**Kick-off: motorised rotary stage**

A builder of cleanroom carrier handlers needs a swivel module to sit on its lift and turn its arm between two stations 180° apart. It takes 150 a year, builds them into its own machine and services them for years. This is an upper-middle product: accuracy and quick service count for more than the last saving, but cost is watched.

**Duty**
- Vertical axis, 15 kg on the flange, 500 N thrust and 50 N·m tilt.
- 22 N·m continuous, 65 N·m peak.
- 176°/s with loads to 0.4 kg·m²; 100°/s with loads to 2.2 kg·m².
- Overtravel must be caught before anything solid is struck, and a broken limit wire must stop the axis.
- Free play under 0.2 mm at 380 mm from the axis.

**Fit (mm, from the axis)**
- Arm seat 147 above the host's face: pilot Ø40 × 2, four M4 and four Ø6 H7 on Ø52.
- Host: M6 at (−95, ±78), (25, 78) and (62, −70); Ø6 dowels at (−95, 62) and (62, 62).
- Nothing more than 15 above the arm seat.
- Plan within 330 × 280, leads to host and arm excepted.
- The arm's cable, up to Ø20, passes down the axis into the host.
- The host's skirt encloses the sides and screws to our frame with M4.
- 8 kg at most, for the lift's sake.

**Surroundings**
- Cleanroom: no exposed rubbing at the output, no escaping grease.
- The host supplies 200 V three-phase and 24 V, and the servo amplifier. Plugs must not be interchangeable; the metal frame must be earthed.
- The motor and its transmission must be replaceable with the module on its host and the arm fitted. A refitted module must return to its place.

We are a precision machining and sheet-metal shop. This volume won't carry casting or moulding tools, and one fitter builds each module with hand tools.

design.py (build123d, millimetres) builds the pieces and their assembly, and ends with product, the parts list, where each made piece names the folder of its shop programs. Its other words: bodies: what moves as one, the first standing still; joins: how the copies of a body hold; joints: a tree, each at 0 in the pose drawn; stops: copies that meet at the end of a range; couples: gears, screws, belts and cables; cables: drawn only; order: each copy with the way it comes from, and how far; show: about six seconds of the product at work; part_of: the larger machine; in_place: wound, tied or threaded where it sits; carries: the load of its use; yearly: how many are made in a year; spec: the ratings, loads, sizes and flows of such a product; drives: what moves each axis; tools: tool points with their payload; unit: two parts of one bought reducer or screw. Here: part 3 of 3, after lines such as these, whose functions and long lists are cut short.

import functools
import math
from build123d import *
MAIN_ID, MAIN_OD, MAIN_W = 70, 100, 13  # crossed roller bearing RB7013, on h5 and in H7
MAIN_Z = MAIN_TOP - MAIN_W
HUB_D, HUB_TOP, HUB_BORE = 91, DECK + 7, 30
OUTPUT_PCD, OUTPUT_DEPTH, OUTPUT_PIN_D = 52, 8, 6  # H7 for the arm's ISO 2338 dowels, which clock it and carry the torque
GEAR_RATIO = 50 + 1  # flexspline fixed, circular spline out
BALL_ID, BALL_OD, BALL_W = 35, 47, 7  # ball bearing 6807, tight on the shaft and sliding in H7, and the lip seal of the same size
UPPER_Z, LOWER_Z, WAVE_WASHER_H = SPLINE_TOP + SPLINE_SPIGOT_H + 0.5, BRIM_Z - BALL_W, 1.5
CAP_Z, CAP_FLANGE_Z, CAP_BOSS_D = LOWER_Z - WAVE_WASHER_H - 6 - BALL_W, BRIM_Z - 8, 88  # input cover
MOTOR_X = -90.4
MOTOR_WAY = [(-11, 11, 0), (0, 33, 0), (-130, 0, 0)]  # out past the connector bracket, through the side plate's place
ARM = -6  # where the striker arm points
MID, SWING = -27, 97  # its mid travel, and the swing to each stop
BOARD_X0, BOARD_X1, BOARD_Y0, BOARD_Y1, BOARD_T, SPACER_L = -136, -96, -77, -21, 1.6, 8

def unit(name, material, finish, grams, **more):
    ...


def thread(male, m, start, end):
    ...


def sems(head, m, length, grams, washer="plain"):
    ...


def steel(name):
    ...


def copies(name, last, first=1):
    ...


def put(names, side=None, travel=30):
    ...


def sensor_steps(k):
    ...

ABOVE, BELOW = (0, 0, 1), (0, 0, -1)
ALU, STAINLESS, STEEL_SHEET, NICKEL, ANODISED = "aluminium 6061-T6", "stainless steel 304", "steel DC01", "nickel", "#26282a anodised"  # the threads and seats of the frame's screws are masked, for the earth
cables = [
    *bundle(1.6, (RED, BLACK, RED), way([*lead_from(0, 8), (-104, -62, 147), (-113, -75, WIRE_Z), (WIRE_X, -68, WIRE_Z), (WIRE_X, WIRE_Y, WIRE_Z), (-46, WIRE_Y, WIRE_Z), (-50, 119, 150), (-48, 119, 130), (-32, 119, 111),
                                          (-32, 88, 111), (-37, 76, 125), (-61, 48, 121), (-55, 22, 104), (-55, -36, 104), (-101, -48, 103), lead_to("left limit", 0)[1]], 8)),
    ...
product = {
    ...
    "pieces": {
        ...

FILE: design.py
        "Spacer": unit("hexagon spacer M3x8, male and female", "brass C360", NICKEL, 2, threads=[thread(True, 3, (0, 0, 0), (0, 0, -6)), thread(False, 3, (0, 0, SPACER_L), (0, 0, SPACER_L - 6))]),
        "Dowel": {"bought": "ISO2338 4x10"},
        # Screws of the gear, the bearing and the sector, and all set screws, go in with threadlocker.
        "Deck screw": steel("ISO4762 M4x10"),
        "Motor screw": steel("ISO4762 M4x10"),
        "Stop screw": steel("ISO4762 M4x12"),
        "Side screw": steel("ISO4762 M4x12"),
        "Spline screw": {"bought": "ISO4762 M4x14 12.9", "finish": "blackened steel"},  # tightened to 4 N m
        "Retainer screw": steel("ISO4762 M4x16"),
        "Carrier screw": {"bought": "ISO4762 M4x20 12.9", "finish": "blackened steel"},  # tightened to 4 N m
        "Brim screw": {"bought": "ISO4762 M4x20 12.9", "finish": "blackened steel"},  # tightened to 4 N m
        "Saddle screw": steel("ISO4762 M4x20"),
        "Base screw": steel("ISO10642 M4x16"),
        "Housing screw": steel("ISO10642 M4x12"),
        "Short base screw": steel("ISO10642 M4x12"),
        "Cover screw": steel("ISO10642 M3x6"),
        "Sector screw": steel("ISO7380 M4x10"),
        "Skirt screw": steel("ISO7045 M4x6"),
        "Sensor screw": steel("ISO7045 M3x6"),
        "Board screw": steel("ISO7045 M3x6"),
        "Connector screw": steel("ISO7045 M3x6"),
        "Motor set screw": {"bought": "ISO4026 M3x5"},
        "Input set screw": {"bought": "ISO4026 M4x6"},
        "Clamp screw": sems("socket cap", 5, 20, 5.5),
        "Tension screw": sems("socket cap", 4, 16, 3),
        "Draw screw": sems("socket cap", 3, 25, 1.9),
        "Plate screw": sems("socket cap", 3, 8, 1.1),
        "Earth screw": sems("socket cap", 3, 8, 1.1, "toothed"),
        "Flag screw": sems("socket cap", 2.5, 4, 0.5),
        "Bracket screw": sems("pan head", 3, 8, 1),
        "Clip screw": sems("pan head", 3, 8, 1),
        "Home screw": sems("pan head", 3, 6, 0.8),
    },
    "bodies": {
        "frame": ["Base plate-1"],
        "table": ["Hub-1", "Main inner ring-1", "Guard tube-1", "Tube O-ring-1", "Spline carrier-1", *copies("Dowel", 11, 9), *copies("Carrier screw", 6), "Circular spline-1", *copies("Spline screw", 8), "Ball outer ring-1",
                  "Sector plate-1", *copies("Sector screw", 3), "Scale-1", *copies("Limit flag", 2), "Home flag-1", *copies("Flag screw", 6)],
        "input": ["Input shaft-1", "Wave generator-1", "Key-1", "Cam spacer-1", *copies("Ball inner ring", 2), "Input pulley-1", *copies("Input set screw", 2)],
        "rotor": ["Motor rotor-1", "Motor pulley-1", *copies("Motor set screw", 2)],
    },
    "joins": [
        *([f"Dowel-{k}", ("Front plate-1", "Rear plate-1")[(k - 1) // 2 % 2], "press"] for k in range(1, 9)),
        *([pin, "Hub-1", "press"] for pin in copies("Dowel", 11, 9)),
        ["Dowel-12", "Gear housing-1", "press"],
        *([pin, "Side plate-1", "press"] for pin in copies("Dowel", 14, 13)),
        *([pin, "Corner block-1", "press"] for pin in copies("Dowel", 16, 15)),
        ["Input seal-1", "Input cover-1", "press"],
        *([ring, "Input shaft-1", "press"] for ring in copies("Ball inner ring", 2)),
        ["Harness sleeve-1", "Sleeve saddle-1", "clamp"],  # the rear plate is the clamp's other half
        ["Scale-1", "Sector plate-1", "glue"],
        *([mount, under, "glue"] for mount, under in zip(copies("Tie mount", 3), ("Base plate-1", "Base plate-1", "Bottom cover-1"))),
    ],
    "joints": [
        {"name": "swivel", "type": "hinge", "on": "frame", "moves": "table", "at": [0, 0, MAIN_Z + MAIN_W / 2], "axis": [0, 0, 1], "range": [MID - SWING - ARM, MID + SWING - ARM]},
        {"name": "input shaft", "type": "hinge", "on": "frame", "moves": "input", "at": [0, 0, LOWER_Z + BALL_W / 2], "axis": [0, 0, 1]},
        {"name": "motor", "type": "hinge", "on": "frame", "moves": "rotor", "at": [MOTOR_X, 0, CAP_Z], "axis": [0, 0, 1]},
    ],
    "stops": [{"joint": "swivel", "at": MID + s * SWING - ARM, "between": ["Sector plate-1", block]} for s, block in zip((-1, 1), copies("Stop block", 2))],
    "couples": [
        {"follows": "input shaft", "drive": "swivel", "ratio": GEAR_RATIO, "between": ["Wave generator-1", "Circular spline-1"], "unit": True},
        {"follows": "motor", "drive": "input shaft", "between": ["Motor pulley-1", "Input pulley-1"], "belt": "Belt-1"},
    ],
    # The motor's 0.48 N m gives 25 N m for good, after the belt (96%), the input's seal and bearings (0.18 N m), the gear (70%) and the main bearing (1 N m).
    # The amplifier limits it to 1.06 N m, which is the peak; 3000 rpm over 102 is the speed.
    "drives": [{"joint": "swivel", "by": ["Motor stator-1", "Motor rotor-1"], "rated": 22, "peak": 65, "speed": 176, "brake": False}],
    # The drive's own inertia is 0.58 kg m2. Full speed is for loads to 0.4 kg m2, and 100 degrees a second for loads to 2.2:
    # after 10 ms of delay the motor stops either within 4.7 of the 4.9 degrees between a limit sensor and its block.
    "tools": [{"on": "Hub-1", "at": [0, 0, HUB_TOP], "payload_kg": 15}],
    "carries": [{"on": ["Hub-1"], "newtons": 500}],
    "cables": cables,
    "order": [
        put("Base plate-1"),
        {"group": "front", "steps": [put("Front plate-1"), put(copies("Dowel", 2), BELOW), put(copies("Dowel", 6, 5), ABOVE)]},
        {"group": "rear", "steps": [put("Rear plate-1"), put(copies("Dowel", 4, 3), BELOW), put(copies("Dowel", 8, 7), ABOVE)]},
        {"group": "block", "steps": [put("Corner block-1"), put(copies("Dowel", 16, 15), BELOW)]},
        put(["@front"], ABOVE), put(["@rear"], ABOVE), put(["@block"], ABOVE),
        put([*copies("Base screw", 9), *copies("Short base screw", 2)], BELOW),
        {"group": "panel", "steps": [put("Connector bracket-1"), put(["Panel connector-1", "Power connector-1", "Encoder connector-1"], (-1, 0, 0)), put(copies("Connector screw", 6), (-1, 0, 0))]},
        put(["@panel"], ABOVE, 140), put(copies("Plate screw", 4, 3), ABOVE, 140), put(copies("Earth lug", 3), ABOVE, 140), put(copies("Earth screw", 3), ABOVE, 140), put(copies("Tie mount", 2), ABOVE),

        {"group": "deck", "steps": [
            put("Top plate-1"),
            {"group": "housing", "steps": [put("Gear housing-1"), put("Dowel-12", ABOVE), put(["Main outer ring-1", "Main inner ring-1"], ABOVE)]},
            put(["@housing"], BELOW), put(copies("Housing screw", 6), ABOVE),
            put("Retainer ring-1", ABOVE), put(copies("Retainer screw", 6), ABOVE),
            {"group": "hub", "steps": [put("Hub-1"), put("Dowel-9", BELOW), put(copies("Dowel", 11, 10), ABOVE)]},
            put(["@hub"], ABOVE, 50),
            {"group": "carrier", "steps": [put("Spline carrier-1"), put("Guard tube-1", ABOVE, 110), put("Tube O-ring-1", ABOVE)]},
            put(["@carrier"], BELOW, 60), put(copies("Carrier screw", 6), BELOW, 110),
            put("Circular spline-1", BELOW, 100), put(copies("Spline screw", 8), BELOW, 100),
            {"group": "input", "steps": [put("Input shaft-1"), put("Key-1", (1, 0, 0)), put("Wave generator-1", BELOW, 90), put("Cam spacer-1", BELOW, 80),
                                         put(["Ball inner ring-1", "Ball outer ring-1"], ABOVE), put(["Ball inner ring-2", "Ball outer ring-2"], BELOW, 60)]},
            # The shaft goes into the flexspline pulley end first, so that the cam enters at the open, toothed end.
            {"group": "gear", "steps": [put("Flexspline-1"), put(["@input"], ABOVE, 100)]},
            # Both slide home by hand while the shaft is turned slowly. The brim screws are tightened crosswise; an even turning torque shows that the teeth mesh alike at both lobes.
            put("O-ring-1", BELOW, 70), put(["@gear"], BELOW, 100),
            {"group": "input cover", "steps": [put("Input cover-1"), put("Input seal-1", BELOW), put(["Wave washer-1", "O-ring-2"], ABOVE)]},
            put(["@input cover"], BELOW, 60), put(copies("Brim screw", 8), BELOW, 70),
            put("Input pulley-1", BELOW), put("Input set screw-1", (1, 0, 0)), put("Input set screw-2", (0, 1, 0)),
            put(copies("Spacer", 3), BELOW), put("Junction board-1", BELOW), put(copies("Board screw", 3), BELOW), put("Earth lug-4", BELOW), put("Earth screw-4", BELOW),
        ]},
        put(["@deck"], ABOVE, 130), put(copies("Deck screw", 8), ABOVE),
        {"group": "motor", "steps": [put("Motor plate-1"), put(["Motor stator-1", "Motor rotor-1"], ABOVE, 40), put(copies("Motor screw", 4), ABOVE, 90),
                                     put("Motor pulley-1", BELOW), put("Motor set screw-1", (1, 0, 0)), put("Motor set screw-2", (0, 1, 0)), put("Earth lug-5", ABOVE), put("Earth screw-5", ABOVE)]},
        {"put": ["@motor"], "path": [list(move) for move in MOTOR_WAY]}, put(copies("Tension screw", 4), BELOW, 70),
        {"put": ["Belt-1"], "in_place": "wound"},  # it is endless: slipped over the pulleys with the motor slid inward
        {"group": "side", "steps": [put("Side plate-1"), put(copies("Dowel", 14, 13), BELOW)]},
        put(["@side"], (-1, 0, 0)), {"put": copies("Side screw", 2), "path": [[0, 0, 13], [-30, 0, 0]]}, put(copies("Deck screw", 10, 9), ABOVE),
        put("Draw screw-1", (-1, 0, 0), 40),  # it draws the belt tight; then the tension screws are locked
        {"group": "bottom", "steps": [put("Bottom cover-1"), put("Tie mount-3", ABOVE)]},
        put(["@bottom"], BELOW), put(copies("Cover screw", 4), BELOW),
        put("Clamp plate-1", (0, -1, 0)), put(copies("Clamp screw", 4), (0, -1, 0)),
        put("Home plate-1", ABOVE), put(copies("Plate screw", 2), ABOVE),  # ahead of the flags, one of which reaches over it
        put("Sector plate-1", ABOVE), put(copies("Sector screw", 3), ABOVE), put("Scale-1", ABOVE),
        put([*copies("Limit flag", 2), "Home flag-1"], ABOVE), put(copies("Flag screw", 6), ABOVE),
        put(copies("Stop block", 2), ABOVE), put(copies("Stop screw", 4), ABOVE),
        *(step for k in (1, 2, 3) for step in (sensor_steps(k), put([f"@sensor {k}"], ABOVE))),
        put([*copies("Bracket screw", 4), *copies("Home screw", 2)], ABOVE),
        put(copies("Cable clip", 6), ABOVE), put(copies("Clip screw", 6), ABOVE),
        put("Harness sleeve-1", (-1, 0, 0), 80), put("Sleeve saddle-1", (0, 1, 0)), put(copies("Saddle screw", 2), (0, 1, 0)),
        put("Host plug-1", ABOVE), put("Arm plug-1", (1, 0, 0)),
        put(["Skirt screw-1", "Skirt screw-2", "Skirt screw-4"], (0, -1, 0)), put("Skirt screw-3", (-1, 0, 0), 15),
    ],
    "show": [{"move": {"swivel": MID - ARM + angle}, "seconds": seconds} for angle, seconds in ((0, 0.8), (-90, 1.3), (90, 2.4))] + [{"move": {"swivel": 0}, "seconds": 1.3}],
    "spec": {"grams": 6800, "volts": 200, "watts": 150, "mates": [["Hub-1", f"PCD {OUTPUT_PCD}"], ["Base plate-1", "M6"]], "loads": [{"joint": "swivel", "newton_metres": 22}]},
}
